Kick-off: Petri dish filler with peristaltic pump media dispenser

Small microbiology laboratories and teaching departments still pour agar plates by hand. It's slow, the doses vary, and the plates pick up germs while they stand open. They need a bench machine that takes empty dishes, opens them, doses hot medium by peristaltic pump, closes them and stacks them again.

Targets
- At least 700 dishes an hour at the usual 20 mL. Doses run from 5 to 40 mL.
- At least 70 dishes in one load. Dishes arrive in sleeves of 20, and the operator loads whole sleeves.
- It must stand on a bench 1500 mm wide and 800 mm deep, with hoses and plugs. It may be 800 mm high in use, because the operator loads from above.
- Two people carry it, so nothing they lift may weigh more than 50 kg. Dishes and medium are off by then.
- It runs from 230 V and takes about 400 W.

Given interfaces
- Dishes: lid 90.6 mm across and 7 mm deep, base 87 mm, 14.2 mm apart when stacked.
- Medium: the laboratory's own 5 L glass bottles, 186 mm across, GL45 neck.

Use
- Everything that touches medium must come off for sterilising at 121 °C.
- Agar gets spilt and sets. The filling space must be easy to wash, and no spill may reach the electrics.
- A dish should be uncovered as little as possible.
- If the power fails, no stack may drop.
- Students will use it, so moving parts need protection and there must be an emergency stop.

We expect to build 50 a year. It's a middle-priced product: cost matters, but a jammed batch of plates costs the customer more goodwill than a slightly dearer machine.

We have a general instrument workshop and the usual outside suppliers for castings, mouldings, machined and fabricated parts, printing, coatings, springs, circuit boards and catalogue components.

## Design

**What the brief comes down to**

700 dishes an hour is one every 5.1 s. A dish and lid weigh about 15 g, so 80 empty ones weigh 1.2 kg. With 40 mL in each they weigh 80 × 55 g = 4.4 kg. That full load, lifted from below, is the worst case for the drives. A full bottle puts 65 N on whatever it stands on.

**Four lanes, one sleeve high**

Each row of dishes makes the same moves:
- supply lift: 164 mm at 80 mm/s, 2.0 s
- shuttle: 516 mm at 120 mm/s, 4.3 s
- dose: 11 turns at 400 rpm, 1.7 s
- output lift: 212 mm at 60 mm/s, 3.5 s

That is 11.5 s. I allow 4 s more for ramps and settling. Three lanes then give 3 × 3600 / 15.5 = 697 dishes an hour and hold only 60. Four lanes give about 930 and hold 80.

Two lanes with two sleeves each would also hold 80, but the racks already reach 706 mm above the bench. Another 20 dishes add 284 mm, which breaks the height limit.

The lanes are 106 mm apart. That leaves 3 mm between the guide rods of neighbouring lanes.

**Two units instead of one**

I estimate 42 kg for the filler and 14 kg for the pumps with their box. Together they exceed 50 kg, so the pump box is a unit of its own with the bottle on top. Hoses and one signal cable join the two.

The filler's side plates, chamber floor and deck are aluminium. They hold about 5 dm³ of metal, and steel would add some 26 kg.

**Taking one dish from under a stack**

Stacked dishes leave no gap for a blade between them, but each base shows 14.2 − 7 = 7.2 mm of bare wall below its lid. Two blades with silicone sponge pads close on the wall of the second dish. Blade and pad are 3.5 mm high, so there is 1.8 mm to spare above and below. The lid above rests on the pads.

A spring shuts the jaws with 10 N, which rises to 13.5 N when they are open. A solenoid of 30 N opens them, and a rocker moves the second blade the opposite way. Without power the jaws stay shut.

**Opening the dish without touching it**

Suction cups could lift the lids, but they need a vacuum pump, valves and another vertical axis. I use the difference in diameter instead. Each lane has a cassette with two plates. The upper bore is 88.5 mm: the 87 mm base drops through, and the 90.6 mm lid stays in a 45° cone. The base lands on the lower plate.

The shuttle runs 53 mm forward, and the fixed spouts enter between lid and base. They clear the base's rim by about 2.6 mm. The lid stays above its own base throughout. The shuttle then runs to the rear row, where the output lift raises the base into its lid and pushes the closed dish past hinged pawls.

Two pawls, each 25 mm wide, carry a stack on four corners, so a dish of liquid agar doesn't balance on a narrow line.

**Lifts and shuttle**

All seven motors are the same NEMA 23 stepper. Each lift has a 12 mm screw of 8 mm lead, which needs 600 rpm for 80 mm/s. A 2 mm lead would need 2400 rpm, too fast for this motor on 24 V. The price is a screw that doesn't lock. Between moves, jaws and pawls hold the stacks, so I first left out a brake.

The supply lift carries 12 N of dishes and 15 N of its own moving parts, against 100 N rated. The output lift carries 43 + 15 = 58 N, but the pawls act on it as levers. I estimate a peak of 140 N at 40 mL, against 145 N rated. At 145 N the screw takes 145 × 8 / (2π × 0.58) = 320 N mm, and the driver's current limit allows 440.

Four rods stand on an aluminium crossbar 15 mm thick. At 35 N a rod, the moment at the nut is 35 × (53 + 159) = 7400 N mm. The net section there is 21.5 mm wide, which gives about 9 MPa.

The shuttle runs on two profile rails with a toothed belt, 60 mm to a turn, and is rated at 40 N.

**Four pumps, always shut at rest**

One pump serving four nozzles in turn would add 5 s to each cycle and bring the rate down to about 700, with no margin. It would also need valves in which agar can set. So each lane has its own three-roller head, driven directly.

A full bottle's surface stands about 150 mm above the nozzles, so an open tube would siphon. The rollers leave 2.7 mm for two tube walls of 1.6 mm, which shuts the tube. Running torque is about 0.8 N m by estimate. The motor's 1.2 N m is holding torque; what it gives at 400 rpm on 24 V has to be read from its curve, and if that falls short, the pumps must turn slower.

Hoses are silicone. Nozzles and bottle ports are 316 stainless. The bottle's weight goes through three pillars to the pump box base, not into the 1.2 mm hood.

**Spills, washing and light**

The chamber floor has a milled well that falls 0.5° to a drain at the front. Lift rods pass through wipers that stand on raised islands. Cassettes, nozzle bar and waste tray come out through the front opening once the window is off. A UV tube under the deck shines into the open dishes.

**How the pieces are made at 50 a year**

Covers are laser-cut steel, folded where needed and powder coated. Deck, floor, cassette plates and rack bases are milled from plate, because their bores and seats must line up. Rods, pins and nozzle bodies are turned. Only the console is curved on several sides. It's printed in PA12, since 50 a year don't justify a mould. Motors, pump heads, guides, sensors, drivers and supplies are bought.

**Wiring**

The filler's electrics sit in a 90 mm bay right of the chamber, behind a 10 mm frame plate. Most leads enter through an edged window below the chamber floor. Each unit has its own 24 V, 200 W supply. In the pump box, four drivers at 1.8 A, the board and the fan take 7.9 A of 8.8 A.

The emergency stop, the window switch and both rack switches open a safety relay that cuts the motors.

**Assembly and service**

Lifts, rails and belt are built on the chamber floor, which is then screwed to the left frame plate. The right one, with its electrics, closes the frame. Front panel, console and shuttle frame follow, then the deck with its jaws, the top cover and the carrying handles. The rear rack slides home before the rear panel closes the back. Cassettes, tray and nozzles then go in by the same opening through which they come out for washing.

**Check against the brief**

- Rate: about 930 an hour calculated; to be tested. A load runs 20 × 15.5 = 310 s, so 700 an hour leaves about 100 s for changing racks, which is to be tried too.
- Load: met, four whole sleeves or 80 dishes against 70. The first run after cleaning pours 76, because the last dish of each lane stays on the jaws to close the bore.
- Dose: 5 to 40 mL is about 3 to 22 turns. Accuracy is to be tested. At 40 mL the output lift has only 5 N in hand against its rating. That rests on an estimate, so the force at the pawls has to be measured; if it's higher, their levers must change.
- Bench: footprint met, about 1320 × 710 mm of 1500 × 800 with hoses and rear cable. The mains plugs, not drawn, have 186 mm behind the filler. The height is 706 mm with the rack handles folded, but brakes and hood will add to it, so it stays open until they are drawn.
- Mass: to be summed for each unit with brakes and hood, then weighed. The estimates are 42 and 14 kg, but summed piece by piece the two units come out some 9 kg heavier together, so the filler may be close to its limit. Brakes and hood come on top of these figures, and so do the two carrying handles with 0.3 kg. The filler's feet leave only 15 mm for fingers, so a handle stands on the top cover over each frame plate, with 34 mm under its grip. Its two M5 screws reach down through cover and deck into the plate. At 50 kg each of the four screws carries about 125 N. The filler has to be carried without its racks, whose 24 steel rods alone weigh 2.8 kg.
- Power: the supplies deliver up to 400 W. Their losses come on top, so the draw is to be measured.
- Sterilising: missed for the drain. The whole path from bottle to spout comes off, but the drain stays in. The TPE pump tubes and polypropylene fittings still need proof at 121 °C. I have to ask the buyer whether the drain, which only takes waste, may be disinfected in place.
- Spills and washing: to be tested. The deck's opening for the front blade's tab lies over the electrics bay without a rim, so it needs a drip guard.
- Uncovered time: about 6 s plus ramps, and the lid stays over the base. The UV light is much weaker in the outer lanes and misses part of each dish, so its effect is to be tested.
- Power failure: missed. Between moves, jaws and pawls hold without current. But while the jaws are open, a dish passes the pawls or the front rack is being changed, stacks stand on a lift that doesn't lock. A rack change even cuts the motors by itself, through the rack switch. All three cases are to be tested. Each lift needs a spring-applied brake with a hand release, holding at least 145 × 8 / (2π) = 185 N mm. Its place has to be worked out: the motors already reach down to the base plate, so it may cost height.
- Protection: missed at the racks and the pump heads. There is an emergency stop, but the racks are open, so a hand can reach down an empty lane. Dish sensors then stop the drives, but they are ordinary sensors. Current limits cap the output lift, the stronger of the two, at an estimated 200 to 235 N. Both racks need a clear hood whose switch opens the safety relay. With the brakes' extra height it has to fit into the 94 mm left below 800. How it opens has to be worked out too: to come straight off, a hood some 330 mm tall would have to be lifted until its rim clears the racks at 706 mm. It also has to go round the carrying handles, which stand 5 mm from the front rack. The pump heads' flip tops open on the rollers, and each needs a switch in the stop circuit.
- Cost: not costed.
- Jams: to be tested over many full loads.
- Medium: bottle and hoses are unheated, so a long pause can let agar set in them. The longest safe pause has to be found; if a rack change takes longer, they need heating.

The model that follows still lacks the brakes, the hood, the flip tops' switches and the drip guard. I won't release it until all are drawn and tried and the buyer has agreed to the fixed drain; if not, the drain has to come off too.

design.py (build123d, millimetres) builds the pieces and their assembly, and ends with product, the parts list, where each made piece names the folder of its shop programs. Its other words: bodies: what moves as one, the first standing still; joins: how the copies of a body hold; joints: a tree, each at 0 in the pose drawn; loops: pins that close a linkage; couples: gears, screws, belts and cables; springs: their two ends; cables: drawn only; order: each copy with the way it comes from, and how far; show: about six seconds of the product at work; along: threaded on before the wire is fixed; yearly: how many are made in a year; spec: the ratings, loads, sizes and flows of such a product; drives: what moves each axis; tools: tool points with their payload. Part 1 of 5:

FILE: design.py
"""Four-lane Petri dish filler with its four-head peristaltic pump unit.

The origin lies on the bench under the filler's front left corner. Dishes go from the front rack down into
the shuttle, forward to the nozzles, back to the rear row and up into the rear rack.
"""

import math

from build123d import *


# ---------------------------------------------------------------- sizes

SKIN = 1.2  # all covers; bent at an inside radius of one thickness
BEND = 2 * SKIN
SEAM = 0.4
EDGE_BREAK = 0.3  # on the cut edges of covers, base plates, racks and the deck's bores
PITCH = {2: 0.4, 3: 0.5, 4: 0.7, 5: 0.8, 6: 1.0, 8: 1.25}
CLEAR = {2: 2.4, 3: 3.4, 4: 4.5, 5: 5.5, 6: 6.6, 8: 9.0}
FINE_8, GLAND_PITCH = 1.0, 1.5  # M8x1 of the sensors, M12x1.5 of the cable gland
PRESS = 0.02  # seats of pressed pins are reamed so much under size

# Filler housing
WIDTH, DEPTH, FOOT_H, TOP_Z = 600, 450, 15, 380
SKIRT, FRONT_RETURN, REAR_RETURN = 20, 8, 12
PANEL_TOP = TOP_Z - SKIRT - 1
OPENING_X = (77, 459)
SIDE_SCREW_Y, SIDE_SCREW_Z = (55, 409), (69, 312)
COVER_SCREW_Y = (18, 170, 322)
FOOT_X, FOOT_Y = (70, 550), (85, 385)
CARRY, CARRY_ROOM, CARRY_Y, CARRY_PITCH, CARRY_SEAT = (20, 138, 48), (102, 34), 199, 120, 8  # the carrying handles end in front of the rear rack's way

# Lanes and rows
MID_X, LANE = 265, 106
LANES = [(i - 1.5) * LANE for i in range(4)]
WEBS = [(i - 2) * LANE for i in range(5)]
SUPPLY_Y, OUTPUT_Y = 125, 330
ROWS = (SUPPLY_Y, OUTPUT_Y)
FILL_Y = 72

# Frame
BASE_T, FRAME_T, FLOOR_T, DECK_T, RAIL = 5, 10, 8, 8, 15
LEFT_GAP, RIGHT_GAP = 20, 90
BASE_Z = FOOT_H + BASE_T
INNER_X = (SKIN + LEFT_GAP + FRAME_T, WIDTH - SKIN - RIGHT_GAP - FRAME_T)
OUTER_X = (INNER_X[0] - FRAME_T, INNER_X[1] + FRAME_T)
FRAME_X = (INNER_X[0] - FRAME_T / 2, INNER_X[1] + FRAME_T / 2)
FLOOR_Z, DECK_Z = 260, 370
FLOOR_LOW, DECK_LOW = FLOOR_Z - FLOOR_T, DECK_Z - DECK_T
RAIL_Y, RAIL_Z = (SKIN + RAIL / 2, DEPTH - SKIN - RAIL / 2), (BASE_Z + RAIL / 2, 237)
RAIL_SCREW_X = (50, 412)
BASE_SCREW_Y, FLOOR_SCREW_Y, DECK_SCREW_Y, DOWEL_Y = (40, 225, 410), (60, 225, 390), (49, 230, 410), 250
EDGE_SCREW_Z = (100, 300)
DECK_Y = (1.5, DEPTH - 1.5)
DECK_BORES, DECK_LEAD_IN = (93.6, 92.4), 2  # wider than the rack where dishes go down, narrower where they come up
WELL_X, WELL_Y, WELL_R = (60, 470), (18, 400), 7  # gathers spills in the chamber floor
WELL_DEPTH, WELL_SLOPE = 4.5, 0.5  # at the front face; it falls toward the drain
WELL_NOTCHES = ((94, 44), (116, 366))  # inner corners of the rim round the idler and the shuttle's motor
WIPER_ISLAND, GUIDE_ISLAND, HOUSING_ISLAND = 30, 18, 48
TRAY_ISLAND = (50, 14)
DRAIN_Y, DRAIN_Z, DRAIN_D, DRAIN_THREAD, DRAIN_CONE, DRAIN_BORE = 34, 256, 16, 10, 2.25, 9.5
DRAIN_HOSE, DRAIN_BARB, DRAIN_FALL = (16, 12), 20, 6
HOSE_CLIP_Y, HOSE_CLIP_Z, HOSE_CLIP_T, HOSE_CLIP_EYE = 225, 134, 1.2, 15
OUTLET_X, OUTLET_Z = 56, 112
RIM_W, RIM_H, RIM_GAP = 6, 8, 1  # round the output rack: what is spilt there runs down the deck's bores into the well

# Petri dish, 90 x 14.2
DISH_D, LID_D, DISH_PITCH, DISH_WALL, LID_H, DISH_RING = 87, 90.6, 14.2, 0.8, 7, 0.6
AGAR_H, FILLED, EMPTY = 3.5, 10, 3

# Rack, about the middle of its row
RACK_L, RACK_Y, RACK_T, RACK_BORE, MOUTH = 448, (-52, 58), 10, 93, 46
ROD_D, ROD_L, ROD_ANGLES = 8, 293, (90, 200, 340)
PIN_L, PIN_POINT, PIN_ANGLES = 44, 9, (231, 309)
STUD, STUD_L = 5, 9
LOCATOR_D, LOCATOR_OUT, LOCATOR_POINT, LOCATOR_SPIGOT, LOCATOR_SEAT = 8, 35, 7, (5, 7.5), 8.4  # the front rack meets these before the release pins
SHOULDER, SHOULDER_HEAD, SHOULDER_THREAD = (6, 4), (10, 3), (5, 7.5)  # the rear rack hooks under two shoulder screws
KEYHOLE_D, KEYHOLE_SLIDE, KEYHOLE_NECK, KEYHOLE_W, KEYHOLE_Z = 12, 8, 6.3, 11, (3.8, 7.5)
MAGNET, MAGNET_SEAT = (6, 3), (6.1, 3.2)
DETENT_D, DETENT_L, DETENT_BALL = 8, 16, 4.5  # a ball plunger holds the rear rack slid home with 25 N
DIMPLE_D, DIMPLE_PILOT, RACK_LEAD_IN = 4.5, (2, 2.5), 2  # under the base: the ball's seat, and a lead-in at each bore for the rising lid
FUNNEL_D, FUNNEL_W, FUNNEL_ANGLE, FUNNEL_OFFSETS = 87, 2.5, 30, ((2.5, 35), (2.5, 145), (1.5, 270))  # lead-ins between the rods, where a lid can stand aside
TIE_L, TIE_Y, TIE_T = 442, (-26, 57), 2.5
TIE_BORE, TIE_LAND = 96, 7  # nothing of the top plate stands in the way of a lid that the rods let pass
TIE_Z = RACK_T + ROD_L + TIE_T
POST_D, POST_H, POST_PIVOT, POST_SLOT, POST_FOOT = 14, 20, 14, (7.4, 13), (2, 4)
HANDLE_D, HANDLE_LEG, HANDLE_R, HANDLE_TAIL, HANDLE_PIN = 7, (RACK_BORE + ROD_D) / 2, 14, 5, 2.5
HANDLE_TILT = math.degrees(math.asin((POST_PIVOT - HANDLE_D / 2 - 1.65) / HANDLE_LEG))  # it lies on the heads of two rod screws
PAWL_W, PAWL_T, PAWL_R = 25, 0.8, 40.3  # the two crescents of a lane carry a dish on four corners, so that liquid agar cannot tip it
PAWL_Z, PAWL_TOP, PAWL_OPEN, PAWL_STOP = 8, 4.8, 50, 58  # the pivot lies below the flap, so that the flap draws back as it rises
PAWL_EARS, PAWL_ARMS = (-PAWL_W / 2, 7.5), (-7.9, 0.2)  # outer face and inner edge; those of two neighbours lie between each other on one pin
PAWL_FOLD, PAWL_BACK, PAWL_TOE, PAWL_HEEL, PAWL_HUB = (2, 7), 8.3, (4.5, 6.2), 4.2, 2.8  # from the pivot
PAWL_PIN, PAWL_BORE, PAWL_PIN_SEAT, PAWL_SPACER, PAWL_PLAY = 3, 3.2, 3.03, 4, 0.3
POCKET_W, POCKET_DEPTH, POCKET_R, BLOCK_POCKET, PIN_POCKET = 19, 5, 1.6, 7.5, (3.6, 2.6)
PIVOT_H = PAWL_Z - RACK_T + POCKET_DEPTH
BLOCK, BLOCK_SCREW_Y, BLOCK_BORE = (7, 23.5, 7.5), (12.5, 19.5), 8
RELEASE_X, RELEASE_Y, RELEASE_NOTCH = 49, 4, 4.6

# Escapement, about the middle of the supply row
BLADE_T, BLADE_STROKE, BLADE_ANGLE, BLADE_REACH = 1.5, 6, 30, 44
JAW_PAD, JAW_SQUEEZE = (6, 26, 2), 0.5  # two pads grip the wall of a base, and the rim of its lid lies on them
JAW_TOP = DECK_Z + BLADE_T + JAW_PAD[2]
SPINE_Y, FINGER_Y, FINGER_BACK = (49, 68), (9, 40), 50
SPINE_MID = sum(SPINE_Y) / 2
BLADE_GUIDE_X, ROCKER_X, ROCKER_T, TAB_X, TAB_H = 140, 222, 3, 255, 34
BUSH_D, BUSH_FLANGE = 8, 14
SOLENOID = (50, 38, 30)
SPRING_D, SPRING_WIRE, SPRING_COILS, SPRING_L, SPRING_FREE = 14, 1, 8, 26, 44  # 10 N shut, 13.5 N open
SOLENOID_AT = (MID_X + TAB_X + SPRING_L, SUPPLY_Y - SPINE_MID, DECK_LOW - SOLENOID[2] / 2)

# NEMA 23 stepper
MOTOR, MOTOR_L, MOTOR_HOLES, MOTOR_PILOT, SHAFT_D, SHAFT_L, SHAFT_FLAT = 57, 56, 47.14, 38.1, 8, 21, 3.5
PILOT_BORE = MOTOR_PILOT + 0.1

# Lifts, about the middle of their row
SUPPLY_STROKE, OUTPUT_STROKE, LEAD = 120, 110, 8  # Tr12x8 P2: 80 mm/s is 600 rpm, which the motor reaches on 24 V
MOTOR_Z, MOTOR_PLATE, MOTOR_WAY = 71, (240, 64, 8), 60
MOTOR_PLATE_Z = MOTOR_Z + MOTOR_PLATE[2]
CROSSBAR, CROSSBAR_Z = (342, 44, 15), 123
GUIDE_D, SEAT, SPIGOT_D, FLANGE_PCD = 12, 3, 10, 32
NUT_D, BUSHING_D, COUPLING, COUPLING_Z = 22, 21, 25, MOTOR_Z + 6
NUT_L = CROSSBAR[2]  # at home it is 6 above the coupling, and the bushings are 1 above their buffers
PAD_D, PAD_T, PAD_Z, PAD_DISC, PAD_HUB = 60, 10, 286, 4, 20
LIFT_ROD_L = PAD_Z - PAD_T - CROSSBAR_Z
WIPER_D, CLIP_GROOVE, CLIP_T = 18, (17, 1.3), 1.2  # DIN 471
WIPER_H, LIP_SEAT, LIP_H, LIP_BORE = 7, (18, 3.5), 5, 11.6  # rod wiper ring 12 x 18 x 3.5/5
LIP_LAND = (16, 1.5)  # bore and height of the land over the ring's groove, which keeps the ring in as the rod rises
HOUSING_D, HOUSING_FLANGE, HOUSING_PCD = 28, 44, 36
BEARING, BEARING_Z = (8, 22, 7), 253
HOUSING_TOP = BEARING_Z + 2 * BEARING[2] + 0.2
SCREW_Z = MOTOR_Z + SHAFT_L + 0.5
LIFT_SENSOR_X = 75

# Shuttle
TRACK_X, TRACK_Y, TRACK_L, TRACK_PITCH = 216, 48, 310, 25
CARRIAGE_Z = FLOOR_Z + 13
RISER = (30, 100, 17)
SHUTTLE_Z, PLATE = CARRIAGE_Z + RISER[2], (462, 108, 6)
CASSETTE, CASSETTE_HOLES, CASSETTE_DOWEL = 102, 84, (4, 10)  # one a lane; they lift off their dowels and leave by the window for washing
LOWER_Z, LOWER_T, UPPER_Z, UPPER_T = SHUTTLE_Z + PLATE[2], 4, 340, 6
BASE_SEAT = (80, 88.5, 2.5)  # bore, recess, its depth
LID_BORE, LID_CONE, LID_LEAD_IN = 88.5, 3.25, 1  # the base slides through a cone of 45 degrees, in which the lid stays
SHUTTLE_SCREW_Y, CLAMP_SCREW_Y, CLAMP_Z, CLAMP_L = 40, 20, 282, 52
BELT_X, IDLER_Y, PULLEY_Y, BELT_Z, BELT_W, BELT_T, PULLEY_R = 79.5, 30, 400.5, 269, 9, 1.3, 9.2  # HTD 801-3M on 20 teeth
ANCHOR_X, ANCHOR_T = MID_X - TRACK_X + RISER[0] / 2, 5
CLAMP_EDGES = (BELT_Z - BELT_W / 2 - 1 - CLAMP_Z, BELT_Z + BELT_W / 2 + 3 - CLAMP_Z)  # its lower edge and its step
CLAMP_GROOVES = [3 * k for k in range(-6, 7)]
SHUTTLE_POST_D, SHUTTLE_POST_L = 12, UPPER_Z - LOWER_Z - LOWER_T
TENSION, TOMMY_D = 4, 3  # the motor slides 2 each way, and has 4.8 of room behind it
GUARD_X, GUARD_Y, GUARD_H, GUARD_LOW, GUARD_POST_Y = (66, 94.5), (17, 444), 16, BELT_Z, 438
GUARD_WAY = (74.5, (41, 368))  # where the belt's clamp runs

# Nozzles, tray and lamp
NOZZLE_X = [MID_X + x + 14 for x in LANES]
NOZZLE_Z, NOZZLE_FRONT, NOZZLE_D, NOZZLE_NECK, NOZZLE_BORE = 326, -52, 14, 10, 4
HOLDER_Y, HOLDER_T, HOLDER_HEAD, HOLDER_POST, HOLDER_FOOT, HOLDER_TOP = 3, 12, (30, 22), 10, (26, 6), 341
HOLDER_MID, HOLDER_BACK = HOLDER_Y + HOLDER_T / 2, HOLDER_Y + HOLDER_T
BAR_X, BAR_H, BAR_SCREW_X = (83, 456), 16, (173, 385)
SPOUT_D, SPOUT_RUN, SPOUT_R, SPOUT_ANGLE, SPOUT_TIP, SPOUT_STUB = 6, 10, 18, 45, 8, 4  # butt-welded to a stub of its own size
INLET_THREAD, RING_D, RING_FREE, RING_T = 8, 6.4, 1, 0.8  # the barb seals on the flat floor of its port, so the thread stays dry
INLET_DEPTH = INLET_THREAD + 3 * PITCH[8]
TRAY, TRAY_AT, TRAY_WALL, TRAY_R, TRAY_OUTLET = (356, 68, 18), (98, 20), 2, 9, 12
LAMP_Y, LAMP_Z, LAMP_L = 10, 351, 288  # T5 tube with G5 caps; it shines under the lids into the open dishes at the nozzles
LAMP_HOLDER, LAMP_FOOT = (8, 16), (24, 2)
BAFFLE_D, BAFFLE_T = 26, 2  # shuts the gap round a nozzle against the lamp's light
SEAM_BAFFLE = (467, 10)  # length and side; it laps the seam between rear panel and cover against the lamp's light

# Window
WINDOW_X, WINDOW_Z, WINDOW_OUT, WINDOW_T = (1, 460), (210, 378), 35, 4
WINDOW_IN = WINDOW_OUT - WINDOW_T
REED_X, REED_L, REED_OUT = 447, 50, 9  # its contacts stand in front of the steel panel

# Console
CONSOLE_X, CONSOLE_W, CONSOLE_OUT, CONSOLE_TOP, KNEE_Z, SLOPE = 532, 142, 80, 369, 205, 13
CHIN, CHIN_R, KNEE_R, CONSOLE_R, CONSOLE_WALL = (35, 28), 15, 40, 7, 3
LUG_SIZE, END_LUG_X, END_LUG_Z, SIDE_LUG_X, SIDE_LUG_Z = (14, 12), 525, (30, 348), 584, (60, 310)
SCREEN, SCREEN_UP = (110, 65), 113
DISPLAY, SCREEN_HOLES, SCREEN_BOARD, SCREEN_BOSS, FOAM_FREE, FOAM_T = (120, 76, 5), (110, 88), (122, 96), 5.5, 0.8, 0.5
LEAD_WAY = (547.5, 210, 55, 160)  # x, z and size of the way for its leads
BUTTON_X, BUTTON_UP = 30, 35
SURROUND, SURROUND_T = (128, 60, 156), 1  # width, lower and upper edge along the slope

# Pump box, about its front left corner
BOX_AT, BOX_W, BOX_D, BOX_FOOT, BOX_TOP = (-618, -5, 0), 525, 405, 28, 276
BOX_SKIRT, BOX_RETURN, BOX_BASE_T, BOX_FOOT_IN = 18, 16, 5, 45
BOX_BASE_Z = BOX_FOOT + BOX_BASE_T
BOX_POST, BOX_POST_IN = (12, 35, 240), 2.6
BOX_SCREW_Z, BOX_SCREW_Y, BOX_REAR_Z = (50, 243), (6.4, 25.4), (70, 223, 266)  # y from the post's outer edge
HEAD_STEP, HEAD_Z = 98.5, (96, 214)
BULKHEAD = (387, 6, 240)  # carries the pumps behind the hood's front
PUMP_PLATE, PUMP_PLATE_T, PUMP_HOLES, PUMP_CUTOUT = 91, 3, 81, (74, 62)
HEAD_W, HEAD_LOW, HEAD_TOP, HEAD_OUT, HEAD_SCREW_X = 72, -39, 36, 56, 32.5
ADAPTOR_T, HEAD_BACK, COVER_T, TUBE_OUT = 7, 18, 4, 36
CLAMP_SLIDE, HEAD_LUG_X = (-28.5, -24), 16  # the black slide of each tube clamp, and the flip top's two hinge lugs
TRACK_R, ROLLER_D, WRAP, EXIT_R, EXIT_ANGLE = 25, 12, 60, 14, 15
ROLLER_GAP = 2.7  # less than the tube's two walls of 1.6, so that a roller shuts it
ROLLER_R = TRACK_R - ROLLER_GAP - ROLLER_D / 2

# Bottle, 5 L with a GL45 neck
BOTTLE_Y, BOTTLE_D, BOTTLE_H, GLASS, MEDIUM_H = 255, 186, 318, 3.5, 72
BOTTLE_SIDE = [(93, 200), (46, 249), (24, 284), (22.5, 290), (22.5, BOTTLE_H)]
TICK_STEP, TICK_ANGLES = 19.5, (-47, -29)  # a tick for each 500 mL
COLLAR, COLLAR_TOP_D, COLLAR_PCD = (214, 188, 12), 196, 197
PILLAR_D, PILLAR_R = 16, 80
CAP_D, CAP_H, CAP_EYE, DISC_T = 54, 25, 34, 3
GASKET_FREE, GASKET_T = 2, 1.6
DISC_Z = BOTTLE_H + GASKET_T
PORT_SQUARE, PORT_D, PORT_SEAT, PORT_H, DISC_H = 15, 8, 6, 22, 6
PORT_COLLAR = (9.5, 9)
HOSE_D, HOSE_BORE = 8, 4.8
BARB_D, BARB_RIDGE, BARB_NECK, BARB_L, BARB_BORE = 5.2, 5.95, 4, 9, 3.5

# Electrics
SUPPLY, SUPPLY_HOLES = (215, 115, 30), (150, 50)
DRIVER, DRIVER_HOLES = (118, 75.5, 34), 112
BOARD, BOARD_HOLES, BOARD_LIFT = (140, 100, 1.6), (130, 90), 10
INPUT_PLUGS = [(-52.25 + 9.5 * k, 42) for k in range(12)]
RACK_PLUGS = [(x, 24) for x, _ in INPUT_PLUGS[5:9]]  # for the output lanes' dish sensors
DRIVER_PLUGS, BUS_PLUGS, PANEL_PLUG = [(-45 + 13 * k, -42) for k in range(4)], [(14, -42), (28, -42)], (44, -42)
POWER_PLUG, OUTPUT_PLUGS = (-63, -15), [(63, y) for y in (-22, -4, 14)]
FAN, FAN_T, FAN_HOLES, INLET_CUT, INLET_HOLES = 60, 25, 50, (28, 48), 40
DIN_L, DIN_HOLES, TERMINAL = 50, 38, (8.2, 72, 45)
SENSOR_L, FILL_SENSOR_Y, DISH_SENSOR_R, END_SENSOR_Y, END_SENSOR_Z = 30, 48, 36, (30, 372), 281
DISH_SENSOR_Y = (SUPPLY_Y + DISH_SENSOR_R, OUTPUT_Y - DISH_SENSOR_R)
DISH_SENSOR_L, DISH_SENSOR_OUT = 50, PAD_Z - FLOOR_Z  # the lens is level with the pads at home, so that the beam passes the shuttle's bores
BALLAST, BALLAST_HOLES = (28, 90, 20), 100
DUCT, DUCT_X, DUCT_Y = (340, 25, 50), (95, 112), (194, 392)
CHANNEL, CHANNEL_Y = (400, 20, 7), 31

# ---------------------------------------------------------------- places

UP, DOWN, LEFT, RIGHT, FRONT, BACK = (0, 0, 1), (0, 0, -1), (-1, 0, 0), (1, 0, 0), (0, -1, 0), (0, 1, 0)
BELOW, ABOVE = (Align.CENTER, Align.CENTER, Align.MAX), (Align.CENTER, Align.CENTER, Align.MIN)
CUT = Mode.SUBTRACT


def at(x=0, y=0, z=0, way=UP):
    """A place whose z axis points the given way: out of the face that a screw bears on."""
    return Plane((x, y, z), x_dir=(0, way[0], 0) if way[0] else (1, 0, 0), z_dir=way).location


def on(frames, places):
    """Each of the places in each of the frames."""
    return [f * p for f in (frames if isinstance(frames, list) else [frames]) for p in places]


def moved_out(places, by):
    return on(places, [Pos(0, 0, by)])


def far_side(places, thickness):
    """The same holes, entered from the other face of a plate."""
    return on(places, [at(0, 0, -thickness, DOWN)])


def corners(w, h, z=0, way=UP):
    return [at(i * w / 2, j * h / 2, z, way) for i in (-1, 1) for j in (-1, 1)]


def polar(r, angle):
    return r * math.cos(math.radians(angle)), r * math.sin(math.radians(angle))


def ring_of(d, count, z=0, way=UP, first=90):
    return [at(*polar(d / 2, first + k * 360 / count), z, way) for k in range(count)]


# Frame and covers
BASE_SCREWS = [at(x, y, FOOT_H, DOWN) for x in FRAME_X for y in BASE_SCREW_Y]
FEET = [at(x, y, FOOT_H, DOWN) for x in FOOT_X for y in FOOT_Y]
SIDES = list(zip(OUTER_X, (LEFT, RIGHT)))
RAIL_SCREWS = [at(x, y, z, way) for x, way in SIDES for y in RAIL_Y for z in RAIL_Z]
FLOOR_SCREWS = [at(x, y, FLOOR_Z - FLOOR_T / 2, way) for x, way in SIDES for y in FLOOR_SCREW_Y]
DECK_SCREWS = [at(x, y, DECK_Z) for x in FRAME_X for y in DECK_SCREW_Y]
DOWELS = [at(x, DOWEL_Y, DECK_LOW) for x in FRAME_X]
COVER_SCREWS = [at(x, y, TOP_Z) for x in FRAME_X for y in COVER_SCREW_Y]
CARRIERS, CARRY_HOLES = [Pos(x, CARRY_Y, TOP_Z) for x in FRAME_X], [at(0, s * CARRY_PITCH / 2) for s in (-1, 1)]
CARRY_SCREWS = on(CARRIERS, CARRY_HOLES)
LEFT_SPACERS, RIGHT_SPACERS = ([at(x, y, z, way) for y in SIDE_SCREW_Y for z in SIDE_SCREW_Z] for x, way in SIDES)
SIDE_SCREWS = moved_out(LEFT_SPACERS, LEFT_GAP + SKIN) + moved_out(RIGHT_SPACERS, RIGHT_GAP + SKIN)
FRONT_SCREWS, WINDOW_POSTS = ([at(x, 0, z, FRONT) for x in RAIL_SCREW_X] for z in RAIL_Z)
REAR_SCREWS = [at(x, DEPTH, z, BACK) for x in RAIL_SCREW_X for z in RAIL_Z]
FRONT_EDGE_SCREWS, REAR_EDGE_SCREWS = ([at(FRAME_X[1], y, z, way) for z in EDGE_SCREW_Z] for y, way in ((0, FRONT), (DEPTH, BACK)))
LUGS = [at(x, 0, z, BACK) for x, heights in ((END_LUG_X, END_LUG_Z), (SIDE_LUG_X, SIDE_LUG_Z)) for z in heights]  # all are reached from the electrics bay
REED = at(REED_X, 0, RAIL_Z[1], FRONT)
DESK = Pos(CONSOLE_X, -CONSOLE_OUT, KNEE_Z) * Rot(90 - SLOPE, 0, 0)
STOP_BUTTON, START_BUTTON, SCREEN_AT = DESK * Pos(-BUTTON_X, BUTTON_UP), DESK * Pos(BUTTON_X, BUTTON_UP), DESK * Pos(0, SCREEN_UP)
SCREEN_BOSSES = on(SCREEN_AT, corners(*SCREEN_HOLES, -CONSOLE_WALL - SCREEN_BOSS, DOWN))

# Racks: the front one stands on the cover, the rear one is turned half round and lies on the deck
STATIONS = [Pos(MID_X, y) for y in ROWS]
RACKS = [Pos(MID_X, SUPPLY_Y, TOP_Z), Pos(MID_X, OUTPUT_Y, DECK_Z) * Rot(0, 0, 180)]
RACK_RODS, RACK_PINS = (on([Pos(x, 0, RACK_T) for x in LANES], [Pos(*polar((RACK_BORE + ROD_D) / 2, a)) for a in angles]) for angles in (ROD_ANGLES, PIN_ANGLES))
HANDLE_POSTS = [at(s * LANE, 0, TIE_Z) for s in (-1, 1)]
PAWLS = [Pos(x + s * LANE / 2, 0, PAWL_Z) * Rot(0, 0, 90 - s * 90) for x in LANES for s in (-1, 1)]
PAWL_SPANS = [(-abs(PAWL_EARS[k == 0]) - PAWL_PLAY, abs(PAWL_EARS[k == 4]) + PAWL_PLAY) for k in range(5)]
PAWL_BLOCKS = [Pos(x, span[1], RACK_T - POCKET_DEPTH) for x, span in zip(WEBS, PAWL_SPANS)]
PAWL_PINS = on(PAWL_BLOCKS, [at(0, BLOCK_BORE - 0.5, PIVOT_H, FRONT)])
BLOCK_SCREWS = on(PAWL_BLOCKS, [at(0, y, BLOCK[2]) for y in BLOCK_SCREW_Y])
RELEASES = [at(x + s * RELEASE_X, s * RELEASE_Y) for x in LANES for s in (-1, 1)]
LOCATORS, KEYHOLES = [at(-119, 41), at(199, 41)], [at(-200, 44), at(202, -40)]  # each pair takes a rack one way round only
FUNNELS = on([Pos(x, 0, RACK_T) for x in LANES], [Pos(*polar(*offset)) for offset in FUNNEL_OFFSETS])
RACK_MAGNET, DIMPLE = at(-219, -28, 0, DOWN), at(0, 44, 0, DOWN)  # the magnet works the rack's switch
RACK_SWITCHES = on(RACKS, [at(-216, -28, -0.5, DOWN)])  # their tips; the rear one shuts only with its rack slid home
DETENT = RACKS[1] * Pos(DIMPLE.position)
RACK_WAY = ((MID_X - RACK_L / 2 - 1, MID_X + RACK_L / 2 + KEYHOLE_SLIDE + 1), (OUTPUT_Y - RACK_Y[1] - 1, OUTPUT_Y - RACK_Y[0] + 1))  # in the cover

# Escapement
ESCAPEMENT = Pos(MID_X, SUPPLY_Y, DECK_Z)
BLADE_GUIDES = on(ESCAPEMENT, corners(2 * BLADE_GUIDE_X, 2 * SPINE_MID))
BLADES = [ESCAPEMENT, ESCAPEMENT * Rot(0, 0, 180)]
JAW_PADS = [Pos(x, 0, BLADE_T) * Rot(0, 0, -BLADE_ANGLE) * Pos(DISH_D / 2 - JAW_SQUEEZE, 0) for x in LANES]
ROCKER = ESCAPEMENT * Pos(ROCKER_X, 0)
SOLENOID_HOLES = [at(x, y, SOLENOID[2] / 2) for x, y in ((12, -8), (38, 8))]
SOLENOID_SCREWS = moved_out(on(Pos(SOLENOID_AT), SOLENOID_HOLES), DECK_T)
FILL_SENSORS = [at(MID_X + x, FILL_SENSOR_Y, DECK_LOW, DOWN) for x in LANES]
FILL_SENSOR_HOLES = [at(s * 6.5, 0) for s in (-1, 1)]

# Lifts, about the middle of a row
MOTOR_SCREWS = corners(MOTOR_HOLES, MOTOR_HOLES)
GUIDES = [at(s * LANE) for s in (-1, 1)]
FLANGE_HOLES = ring_of(FLANGE_PCD, 4, first=45)
HOUSING_HOLES = ring_of(HOUSING_PCD, 3)
LIFT_RODS = [at(x) for x in LANES]
SPINDLES = [station * Rot(0, 0, turn) for station, turn in zip(STATIONS, (-90, 90))]  # their set screws face outward

# Shuttle and what stands on the chamber floor
SHUTTLE = Pos(MID_X, SUPPLY_Y)
TRACKS = [Pos(MID_X + s * TRACK_X, TRACK_Y, FLOOR_Z) for s in (-1, 1)]
TRACK_HOLES = [at(0, 5 + k * TRACK_PITCH) for k in range(13)]
TRACK_SCREWS = on(TRACKS, TRACK_HOLES[::4])
TRACK_BUFFERS = on(TRACKS, [at(0, -5.5), at(0, TRACK_L + 5.5)])
CARRIAGES = on(SHUTTLE, [at(s * TRACK_X, 0, CARRIAGE_Z) for s in (-1, 1)])
CARRIAGE_HOLES = corners(20, 20)
SHUTTLE_SCREWS = corners(2 * TRACK_X, 2 * SHUTTLE_SCREW_Y)
CASSETTES = on(SHUTTLE, LIFT_RODS)
SHUTTLE_POSTS, CASSETTE_DOWELS = ([at(s * CASSETTE_HOLES / 2, s * slant * CASSETTE_HOLES / 2) for s in (-1, 1)] for slant in (1, -1))
CLAMP = at(ANCHOR_X, SUPPLY_Y, CLAMP_Z, RIGHT)
CLAMP_HOLES = [at(s * CLAMP_SCREW_Y) for s in (-1, 1)]
SHUTTLE_MOTOR, IDLER = Pos(BELT_X, PULLEY_Y, FLOOR_LOW), Pos(BELT_X, IDLER_Y, FLOOR_Z)
GUARD_POST = at(BELT_X, GUARD_POST_Y, FLOOR_Z)
SUPPLY_SENSORS, OUTPUT_SENSORS = ([at(MID_X + x, y, FLOOR_Z) for x in LANES] for y in DISH_SENSOR_Y)
END_SENSORS = [at(OUTER_X[1], y, END_SENSOR_Z, RIGHT) for y in END_SENSOR_Y]
HOLDERS = [Pos(x, HOLDER_MID, FLOOR_Z + BAR_H) for x in NOZZLE_X]
HOLDER_HOLES = [at(s * 9, 0, 0, DOWN) for s in (-1, 1)]
BAR_SCREWS = [at(x, HOLDER_MID, FLOOR_Z + BAR_H) for x in BAR_SCREW_X]
NOZZLES = [at(x, 0, NOZZLE_Z, FRONT) for x in NOZZLE_X]
LAMP_HOLDERS = [Pos(MID_X, LAMP_Y, DECK_LOW) * Rot(0, 0, turn) * Pos(LAMP_L / 2 + 1, 0) for turn in (0, 180)]
LAMP_HOLES = [at(x, 0, 0, DOWN) for x in (13, 20)]
WELL = Pos(0, 0, FLOOR_Z - WELL_DEPTH) * Rot(WELL_SLOPE, 0, 0)
DRAIN, OUTLET = at(MID_X, DRAIN_Y, DRAIN_Z), at(OUTLET_X, DEPTH, OUTLET_Z, BACK)
TRAY_DRAIN = at(MID_X - TRAY_AT[0], DRAIN_Y - TRAY_AT[1], TRAY_WALL)
HOSE_CLIP = at(INNER_X[0], HOSE_CLIP_Y, HOSE_CLIP_Z, RIGHT) * Rot(0, 0, -DRAIN_FALL)
HOSE_CLIP_SCREW = HOSE_CLIP * Pos(0, HOSE_CLIP_EYE)
SWITCH_WAY = at(OUTER_X[1], RACK_SWITCHES[1].position.Y, 325, RIGHT)

# Pump box, about its own corner
BOX = Pos(BOX_AT)
HEADS = [at(BOX_W / 2 + (k - 1.5) * HEAD_STEP, 0, HEAD_Z[k % 2], FRONT) for k in range(4)]
PUMPS = moved_out(on(BOX, HEADS), PUMP_PLATE_T)
PLATE_SCREWS = corners(PUMP_HOLES, PUMP_HOLES)
BULKHEAD_SCREWS = [at(BOX_W / 2 + 120 * (k - 1.5), SKIN + BULKHEAD[1] / 2, BOX_BASE_Z, DOWN) for k in range(4)]
HEAD_PEGS = [at(s * 24, -28, HEAD_OUT - COVER_T) for s in (-1, 1)]
HEAD_SCREWS = [at(s * HEAD_SCREW_X, -15, 0, DOWN) for s in (-1, 1)]
BOX_POST_X = (SKIN + BOX_POST[0] / 2, BOX_W - SKIN - BOX_POST[0] / 2)
BOX_POSTS = [Pos(x, y, BOX_BASE_Z) * Rot(0, 0, turn) for y, turn in ((BOX_POST_IN, 0), (BOX_D - SKIN, 180)) for x in BOX_POST_X]
BOX_POST_HOLES = [at(0, y, 0, DOWN) for y in (9, 26)]
BOX_SIDES = ((0, LEFT), (BOX_W, RIGHT))
HOOD_SCREWS = [at(x, BOX_POST_IN + BOX_SCREW_Y[0], z, way) for x, way in BOX_SIDES for z in BOX_SCREW_Z]
BOX_SIDE_SCREWS = [at(x, y, z, way) for x, way in BOX_SIDES for y in (BOX_POST_IN + BOX_SCREW_Y[1], BOX_D - SKIN - BOX_SCREW_Y[1]) for z in BOX_SCREW_Z]
BOX_REAR_SCREWS = [at(x, BOX_D, z, BACK) for z in BOX_REAR_Z for x in BOX_POST_X]
BOX_FEET = on(Pos(BOX_W / 2, BOX_D / 2), corners(BOX_W - 2 * BOX_FOOT_IN, BOX_D - 2 * BOX_FOOT_IN, BOX_FOOT, DOWN))
SEAT_AT = Pos(BOX_W / 2, BOTTLE_Y, BOX_TOP)
BOTTLE = BOX * SEAT_AT
COLLAR_HOLES = ring_of(COLLAR_PCD, 4, 0, DOWN, 45)
PILLARS = on(Pos(BOX_W / 2, BOTTLE_Y), ring_of(2 * PILLAR_R, 3, BOX_BASE_Z))
PORTS = corners(PORT_SQUARE, PORT_SQUARE) + [at()]

# Electrics: first the filler's, then the pump box's about its own corner
SUPPLIES = [at(OUTER_X[1], 285, 90, RIGHT), at(135, 290, BOX_BASE_Z)]
FILLER_DRIVERS = [at(OUTER_X[1], y, z, RIGHT) for y, z in ((140, 312), (275, 312), (330, 200))]
PUMP_DRIVERS = [at(75 + 125 * k, 130, BOX_BASE_Z) for k in range(4)]
BOARDS = [at(OUTER_X[1], 116, 160, RIGHT) * Rot(0, 0, 90), at(420, 240, BOX_BASE_Z)]
BALLAST_AT, BALLAST_SCREWS = at(OUTER_X[1], 36, 160, RIGHT), [at(0, s * BALLAST_HOLES / 2) for s in (-1, 1)]
DIN_RAILS = [at(568, 225, BASE_Z), at(400, 345, BOX_BASE_Z)]
TERMINAL_RAILS = [at(568, 320, BASE_Z), at(320, 345, BOX_BASE_Z)]
EARTHS = [at(560, 420, BASE_Z), at(90, 375, BOX_BASE_Z)]
FRAME_EARTHS = [at(OUTER_X[1], 420, 180, RIGHT), at(100, SKIN + BULKHEAD[1], 200, BACK)]
INLETS = [at(560, DEPTH, 130, BACK), at(60, BOX_D, 120, BACK)]
BONDS = [at(575, DEPTH, 75, BACK), at(60, BOX_D, 65, BACK)]
FANS = [at(553, DEPTH, 290, BACK), at(BOX_W / 2, BOX_D, 180, BACK)]
LINKS = [at(560, DEPTH, 200, BACK), at(470, BOX_D, 120, BACK)]
CABLE_WINDOW = (220, 200, 70)  # y, z and size, in the right frame plate
SUPPLY_SCREWS, BOARD_SCREWS, FAN_SCREWS = corners(*SUPPLY_HOLES), corners(*BOARD_HOLES), corners(FAN_HOLES, FAN_HOLES)
DRIVER_SCREWS, DIN_SCREWS, INLET_SCREWS = ([at(s * span / 2) for s in (-1, 1)] for span in (DRIVER_HOLES, DIN_HOLES, INLET_HOLES))


def both(pair):
    """A pair of places, the filler's and the pump box's, in the product's frame."""
    return [pair[0], BOX * pair[1]]


# ---------------------------------------------------------------- features


def block(x, y, z, mode=Mode.ADD):
    """A box between the given limits."""
    with Locations((x[0], y[0], z[0])):
        Box(x[1] - x[0], y[1] - y[0], z[1] - z[0], align=Align.MIN, mode=mode)


def disc(d, z0, z1, mode=Mode.ADD):
    with Locations((0, 0, z0)):
        Cylinder(d / 2, z1 - z0, align=ABOVE, mode=mode)


def prism(points, z0, z1, plane=Plane.XY, mode=Mode.ADD, radius=0):
    with BuildSketch(plane.offset(z0)) as outline:
        Polygon(*points, align=None)
        if radius:
            fillet(outline.vertices(), radius)
    extrude(outline.sketch, z1 - z0, dir=plane.z_dir, mode=mode)


def plate(u, v, z0, z1, radius, plane=Plane.XY, mode=Mode.ADD):
    """A rectangle with round corners between the limits u and v."""
    prism([(u[0], v[0]), (u[1], v[0]), (u[1], v[1]), (u[0], v[1])], z0, z1, plane, mode, radius)


def span(size, middle=0):
    return middle - size / 2, middle + size / 2


def turned(*points, mode=Mode.ADD):
    """A body of revolution about z through the points (radius, z)."""
    with BuildSketch(Plane.XZ) as section:
        Polygon(*points, align=None)
    revolve(section.sketch, Axis.Z, mode=mode)


def drill(places, d, depth):
    with Locations(*places):
        Cylinder(d / 2, depth, align=BELOW, mode=CUT)


def tap(places, size, depth):
    """A blind thread, with its pilot hole three pitches deeper."""
    drill(places, size, depth)
    drill(places, size - PITCH[size], depth + 3 * PITCH[size])


def countersink(places, size, depth):
    """For an ISO 10642 head."""
    drill(places, CLEAR[size], depth)
    with Locations(*places):
        Cone(size / 2, 1.12 * size, 0.62 * size, align=BELOW, mode=CUT)


def lead_in(places, d, size=0.5, angle=45):
    with Locations(*places):
        Cone(d / 2, d / 2 + size, size / math.tan(math.radians(angle)), align=BELOW, mode=CUT)


def slots(places, length, width, depth, turn=0):
    with BuildSketch(*[Plane(p) for p in places]) as outline:
        SlotOverall(length, width, rotation=turn)
    for face in outline.sketch.faces():
        extrude(face, depth, dir=-Plane(places[0]).z_dir, mode=CUT)


def flange(start, end, out, way, height, ears=0.0, t=SKIN):
    """Folds a flange from the edge start-end of a sheet's outer face; ears widen it beyond the bend."""
    start, along = Vector(start), Vector(end) - Vector(start)
    plane = Plane(start, x_dir=out, z_dir=Vector(out).cross(Vector(way)))
    with BuildSketch(plane) as bend:
        with Locations((0, 2 * t)):
            Circle(2 * t)
            Circle(t, mode=CUT)
        Rectangle(2 * t, 2 * t, align=Align.MIN, mode=Mode.INTERSECT)
    extrude(bend.sketch, along.length, dir=along.normalized())
    with BuildSketch(Plane(start - along.normalized() * ears, plane.x_dir, plane.z_dir)) as leg:
        with Locations((t, 2 * t)):
            Rectangle(t, height - 2 * t, align=Align.MIN)
    extrude(leg.sketch, along.length + 2 * ears, dir=along.normalized())


def break_edges(part, t, size, where=lambda edge: True):
    """Chamfers the rims of the outline, slots and cut-outs on both faces of a sheet t thick; a size of 0 leaves them as the laser cuts them."""
    cut = [f for f in part.faces() if 2 * f.area < t * sum(e.length for e in f.edges())]
    skin = {e for f in part.faces() if f not in cut for e in f.edges()}
    screw_hole = lambda edge: edge.is_closed and edge.radius < 10
    if size:
        chamfer([e for f in cut for e in f.edges() if e in skin and where(e) and not screw_hole(e)], size)


def rear_openings(unit, vents):
    """Mains inlet, earth screw, fan grille, link socket and air slots of a rear panel."""
    plate(span(INLET_CUT[0]), span(INLET_CUT[1]), -SKIN, 0, 1, Plane(INLETS[unit]), CUT)
    drill(on(INLETS[unit], INLET_SCREWS), CLEAR[3], SKIN)
    drill(on(FANS[unit], FAN_SCREWS) + [BONDS[unit]], CLEAR[4], SKIN)
    for k in range(-3, 4):
        slots([FANS[unit] * Pos(0, 7 * k)], 2 * round(math.sqrt(27**2 - (7 * k) ** 2)), 4, SKIN)
    drill([LINKS[unit]], 16.2, SKIN)
    slots(vents, 60, 4, SKIN, 90)


def stud(size, length):
    """The outline of a threaded stud below z = 0, with its relief."""
    root = size / 2 - 0.7 * PITCH[size]
    return [(0, -length), (root, -length), (size / 2, -length + size / 2 - root), (size / 2, -1.5), (root, -1.5), (root, 0)]


def barb(z, way):
    """The outline of a hose barb that starts at z, from its root to its bore."""
    ridge, tip = z + way * BARB_NECK, z + way * BARB_L
    return [(BARB_D / 2, z), (BARB_D / 2, ridge), (BARB_RIDGE / 2, ridge), (BARB_RIDGE / 2, ridge + way * 0.5), (HOSE_BORE / 2 - 0.2, tip), (BARB_BORE / 2, tip)]


# ---------------------------------------------------------------- frame


def make_base_plate(edge=EDGE_BREAK):
    with BuildPart() as p:
        plate((3, WIDTH - 3), (1.5, DEPTH - 1.5), FOOT_H, BASE_Z, 4)
        for x in ((100, 225), (305, 450)):
            slots([at(u, (SUPPLY_Y + OUTPUT_Y) / 2, BASE_Z) for u in range(*x, 25)], 120, 8, BASE_T, 90)
        drill(BASE_SCREWS, CLEAR[5], BASE_T)
        drill(FEET, CLEAR[8], BASE_T)
        for y in ROWS:
            plate(span(MOTOR_WAY, MID_X), span(MOTOR_WAY, y), FOOT_H, BASE_Z, 4, mode=CUT)
        drill(on([DIN_RAILS[0], TERMINAL_RAILS[0]], DIN_SCREWS) + [EARTHS[0]], 4, BASE_T)
        break_edges(p.part, BASE_T, edge)
    return p.part


def frame_plate(side):
    """What both frame plates share."""
    x = span(FRAME_T, FRAME_X[side])
    mine = lambda places: [q for q in places if abs(q.position.X - FRAME_X[side]) <= FRAME_T]
    block(x, (SKIN, DEPTH - SKIN), (BASE_Z, DECK_LOW))
    drill(mine(RAIL_SCREWS), CLEAR[5], FRAME_T)
    drill(mine(FLOOR_SCREWS), CLEAR[4], FRAME_T)
    drill(mine(LEFT_SPACERS + RIGHT_SPACERS), 4, FRAME_T)
    tap(moved_out(mine(BASE_SCREWS), -BASE_T), 5, 13)
    tap(moved_out(mine(DECK_SCREWS), -DECK_T), 5, 10)
    tap(moved_out(mine(CARRY_SCREWS), DECK_LOW - TOP_Z), 5, 10)
    drill(mine(DOWELS), 6 - PRESS, 12)
    return x


def make_left_frame():
    with BuildPart() as p:
        x = frame_plate(0)
        for y in ((70, 215), (235, 395)):
            plate(y, (45, 235), *x, 12, Plane.YZ, CUT)
        drill([HOSE_CLIP_SCREW], 4, FRAME_T)
    return p.part


def make_right_frame():
    with BuildPart() as p:
        x = frame_plate(1)
        y, z, size = CABLE_WINDOW
        plate(span(size, y), span(size, z), *x, 12, Plane.YZ, CUT)
        plate((25, 165), (45, 60), *x, 6, Plane.YZ, CUT)
        plate((82, 150), (105, 215), *x, 12, Plane.YZ, CUT)
        plate(span(CHANNEL[1] + 2, CHANNEL_Y), (DECK_LOW - 8, DECK_LOW + 8), *x, 3, Plane.YZ, CUT)
        drill(on(SUPPLIES[0], SUPPLY_SCREWS), CLEAR[4], FRAME_T)
        drill(on(FILLER_DRIVERS, DRIVER_SCREWS) + on(BALLAST_AT, BALLAST_SCREWS) + [FRAME_EARTHS[0]], 4, FRAME_T)
        drill([SWITCH_WAY], 12, FRAME_T)
        drill(on(BOARDS[0], BOARD_SCREWS), 3, FRAME_T)
        drill(END_SENSORS, 8, FRAME_T)
        tap(moved_out(FRONT_EDGE_SCREWS + REAR_EDGE_SCREWS, -SKIN), 4, 10)
    return p.part


def make_cross_rail():
    with BuildPart() as p:
        block(INNER_X, span(RAIL), span(RAIL))
        tap([at(INNER_X[0], 0, 0, LEFT), at(INNER_X[1], 0, 0, RIGHT)], 5, 11.5)
        drill([at(x, -RAIL / 2, 0, FRONT) for x in RAIL_SCREW_X], 5, RAIL)
        drill([at(REED_X, -RAIL / 2, 0, FRONT)], 8, RAIL)
    return p.part


def make_chamber_floor():
    top = lambda places: [at(q.position.X, q.position.Y, FLOOR_Z) for q in places]
    with BuildPart() as p:
        plate(INNER_X, (1.5, DEPTH - 1.5), FLOOR_LOW, FLOOR_Z, 3)
        with BuildSketch(Plane(WELL)) as well:  # every opening in the floor but the drain stands on its rim or on an island
            (left, right), (front, rear), ((x0, y0), (x1, y1)) = WELL_X, WELL_Y, WELL_NOTCHES
            Polygon((x0, front), (right, front), (right, rear), (x1, rear), (x1, y1), (left, y1), (left, y0), (x0, y0), align=None)
            fillet(well.vertices(), WELL_R)
            with Locations(*[(MID_X + x, (row + sensor) / 2) for row, sensor in zip(ROWS, DISH_SENSOR_Y) for x in LANES]):
                SlotCenterToCenter(DISH_SENSOR_R, WIPER_ISLAND, rotation=90, mode=CUT)
            with Locations(*on(Pos(MID_X, TRAY_AT[1] + TRAY[1] / 2 + 3), GUIDES)):
                SlotOverall(*TRAY_ISLAND, rotation=90, mode=CUT)
            for places, d in ((on(STATIONS, GUIDES), GUIDE_ISLAND), (STATIONS, HOUSING_ISLAND)):
                with Locations(*places):
                    Circle(d / 2, mode=CUT)
        extrude(well.sketch, WELL_DEPTH + 1, dir=Plane(WELL).z_dir, mode=CUT)
        drill([DRAIN], DRAIN_D + 0.5, FLOOR_T)
        lead_in([DRAIN], DRAIN_D + 0.5, DRAIN_CONE)
        drill(top(on(STATIONS, LIFT_RODS)), WIPER_D, FLOOR_T)
        drill(top(STATIONS), HOUSING_D, FLOOR_T)
        drill(top(on(STATIONS, GUIDES)), CLEAR[6], FLOOR_T)
        seats = far_side(top(on(STATIONS, GUIDES)), FLOOR_T)
        drill(seats, GUIDE_D, SEAT)
        lead_in(seats, GUIDE_D)
        slots(top([SHUTTLE_MOTOR]), 38.5 + TENSION, 38.5, FLOOR_T, 90)
        slots(top(on(SHUTTLE_MOTOR, MOTOR_SCREWS)), CLEAR[4] + TENSION, CLEAR[4], FLOOR_T, 90)
        drill(top(on(STATIONS, HOUSING_HOLES) + TRACK_SCREWS), 3, FLOOR_T)
        drill(top(TRACK_BUFFERS + BAR_SCREWS + [GUARD_POST]), 4, FLOOR_T)
        drill([IDLER], 5, FLOOR_T)
        drill(SUPPLY_SENSORS + OUTPUT_SENSORS, 8, FLOOR_T)
        tap(moved_out(FLOOR_SCREWS, -FRAME_T), 4, 11)
    return p.part


def make_deck():
    """It also roofs the electrics bay."""
    top = lambda places: [at(q.position.X, q.position.Y, DECK_Z) for q in places]
    x, y, _ = SOLENOID_AT
    with BuildPart() as p:
        plate((OUTER_X[0] - 2, x + SOLENOID[0]), DECK_Y, DECK_LOW, DECK_Z, 6)
        for station, bore in zip(STATIONS, DECK_BORES):
            drill(top(on(station, LIFT_RODS)), bore, DECK_T)
            lead_in(top(on(station, LIFT_RODS)), bore, EDGE_BREAK)
        lead_in(far_side(top(on(STATIONS[1], LIFT_RODS)), DECK_T), DECK_BORES[1], DECK_LEAD_IN)
        plate((MID_X + TAB_X - 7, x - 6), span(28, y), DECK_LOW, DECK_Z, 5, mode=CUT)
        drill(DECK_SCREWS + top(CARRY_SCREWS), CLEAR[5], DECK_T)
        drill(top(DOWELS), 6, DECK_T)
        drill(top(on(ESCAPEMENT, RELEASES)), 3 - PRESS, DECK_T)
        drill(top(on(RACKS[0], LOCATORS)), LOCATOR_SPIGOT[0] - PRESS, DECK_T)
        drill(on(RACKS[1], KEYHOLES), SHOULDER_THREAD[0], DECK_T)
        drill(top(RACK_SWITCHES), 8, DECK_T)
        drill([DETENT], DETENT_D, DECK_T)
        drill(on(LAMP_HOLDERS, LAMP_HOLES), 3, DECK_T)
        drill(top(COVER_SCREWS + BLADE_GUIDES + [ROCKER]), 4, DECK_T)
        drill(SOLENOID_SCREWS, CLEAR[3], DECK_T)
        drill(top(on(FILL_SENSORS, FILL_SENSOR_HOLES)), 2, DECK_T)
    return p.part


def make_spill_rim():
    """Stands on the deck under the edge of the cover's cut-out, and goes round the cover's spacer."""
    (left, right), (front, rear) = RACK_WAY
    with BuildPart() as p:
        for out, mode in ((RIM_GAP + RIM_W, Mode.ADD), (RIM_GAP, CUT)):
            plate((left - out, right + out), (front - out, rear + out), DECK_Z, DECK_Z + RIM_H, 6 + out, mode=mode)
            plate((right - 20, FRAME_X[1] + 5 + out), span(12 + 2 * out, COVER_SCREW_Y[-1]), DECK_Z, DECK_Z + RIM_H, 4 + out, mode=mode)
    return p.part


def make_cover_spacer():
    with BuildPart() as p:
        disc(10, 0, TOP_Z - SKIN - DECK_Z)
        disc(CLEAR[4], 0, TOP_Z - SKIN - DECK_Z, CUT)
    return p.part

# ---------------------------------------------------------------- filler covers


def make_carrying_spacer():
    with BuildPart() as p:
        disc(10, 0, TOP_Z - SKIN - DECK_Z)
        disc(CLEAR[5], 0, TOP_Z - SKIN - DECK_Z, CUT)
    return p.part


def make_carrying_handle():
    """Bought. Its screws reach down through cover and deck into a frame plate."""
    (width, length, height), (inside, under) = CARRY, CARRY_ROOM
    with BuildPart() as p:
        block(span(width), span(length), (0, height))
        fillet(p.faces().sort_by(Axis.Z)[-1].edges(), 4)
        plate(span(inside), (-10, under), *span(width), 6, Plane.YZ, CUT)
        fillet([e for e in p.edges() if abs(e.center().X) > width / 2 - 0.1 and abs(e.center().Y) < inside / 2 + 0.1 and e.center().Z < under + 0.1], 3)
        drill(moved_out(CARRY_HOLES, height), CLEAR[5], height)
        drill(moved_out(CARRY_HOLES, height), 9.5, height - CARRY_SEAT)
    return p.part


def make_top_cover(edge=EDGE_BREAK):
    x, y = (BEND, WIDTH - BEND), (BEND, DEPTH - BEND)
    with BuildPart() as p:
        block(x, y, (TOP_Z - SKIN, TOP_Z))
        for v, out in zip(y, (FRONT, BACK)):
            flange((x[0], v, TOP_Z), (x[1], v, TOP_Z), out, DOWN, SKIRT, ears=BEND)
        for u, out in zip(x, (LEFT, RIGHT)):
            flange((u, y[0], TOP_Z), (u, y[1], TOP_Z), out, DOWN, SKIRT, ears=SKIN - SEAM)
        drill(on(RACKS[0], LIFT_RODS), RACK_BORE + 1, SKIN)
        plate(*RACK_WAY, TOP_Z - SKIN, TOP_Z, 6, mode=CUT)
        break_edges(p.part, SKIN, edge, lambda e: e.length > 2 * BEND)  # all but the reliefs in the corners
        slots(on(RACKS[0], RELEASES), 8, 4.5, SKIN)
        drill(on(RACKS[0], LOCATORS), LOCATOR_D + 2, SKIN)
        drill([at(*tuple(RACK_SWITCHES[0].position)[:2], TOP_Z)], 16, SKIN)
        drill(COVER_SCREWS, CLEAR[4], SKIN)
        drill(CARRY_SCREWS, CLEAR[5], SKIN)
    return p.part


def make_front_panel(edge=EDGE_BREAK):
    with BuildPart() as p:
        block((BEND, WIDTH - BEND), (0, SKIN), (FOOT_H, PANEL_TOP))
        for x, out in ((BEND, LEFT), (WIDTH - BEND, RIGHT)):
            flange((x, 0, FOOT_H), (x, 0, PANEL_TOP), out, BACK, FRONT_RETURN)
        plate(OPENING_X, (FLOOR_Z, TOP_Z), -SKIN, 0, 3, Plane.XZ, CUT)
        plate(span(LEAD_WAY[2], LEAD_WAY[0]), span(LEAD_WAY[3], LEAD_WAY[1]), -SKIN, 0, 12, Plane.XZ, CUT)
        drill(FRONT_SCREWS + WINDOW_POSTS, CLEAR[5], SKIN)
        drill(FRONT_EDGE_SCREWS + moved_out(LUGS, SKIN), CLEAR[4], SKIN)
        drill([REED], CLEAR[8], SKIN)
        break_edges(p.part, SKIN, edge)
    return p.part


def make_rear_panel(edge=EDGE_BREAK):
    inset = SKIN + SEAM + BEND
    with BuildPart() as p:
        block((inset, WIDTH - inset), (DEPTH - SKIN, DEPTH), (FOOT_H, PANEL_TOP))
        for x, out in ((inset, LEFT), (WIDTH - inset, RIGHT)):
            flange((x, DEPTH, FOOT_H), (x, DEPTH, PANEL_TOP), out, FRONT, REAR_RETURN)
        drill(REAR_SCREWS, CLEAR[5], SKIN)
        drill(REAR_EDGE_SCREWS, CLEAR[4], SKIN)
        drill([OUTLET], DRAIN_D + 0.2, SKIN)
        rear_openings(0, [at(MID_X + 12 * k, DEPTH, 110, BACK) for k in range(-6, 7)])
        break_edges(p.part, SKIN, edge)
    return p.part


def make_side_panel(edge=EDGE_BREAK):
    with BuildPart() as p:
        block((0, SKIN), (FRONT_RETURN + SEAM, DEPTH), (FOOT_H, PANEL_TOP))
        drill(SIDE_SCREWS[:4], CLEAR[4], SKIN)
        break_edges(p.part, SKIN, edge)
    return p.part


def console_body(wall, mode):
    """The console's outside, or the room in it."""
    out, low, high = CONSOLE_OUT - wall, FOOT_H + wall, CONSOLE_TOP - wall
    brow = out - (high - KNEE_Z) * math.tan(math.radians(SLOPE))
    with BuildPart() as body:
        prism([(0, low), (-CONSOLE_OUT + CHIN[0] + wall / 3, low), (-out, FOOT_H + CHIN[1] + wall / 2), (-out, KNEE_Z), (-brow, high), (0, high)],
              *span(CONSOLE_W - 2 * wall, CONSOLE_X), Plane.YZ)
        for k, radius in enumerate((CHIN_R, KNEE_R)):
            fillet(body.edges().filter_by(Axis.X).group_by(Axis.Y)[0].sort_by(Axis.Z)[-k], radius - wall)
        fillet([e for e in body.edges() if e.center().Y < -CONSOLE_OUT / 2 and abs(e.tangent_at().X) < 0.5], CONSOLE_R - wall)
    add(body.part, mode=mode)
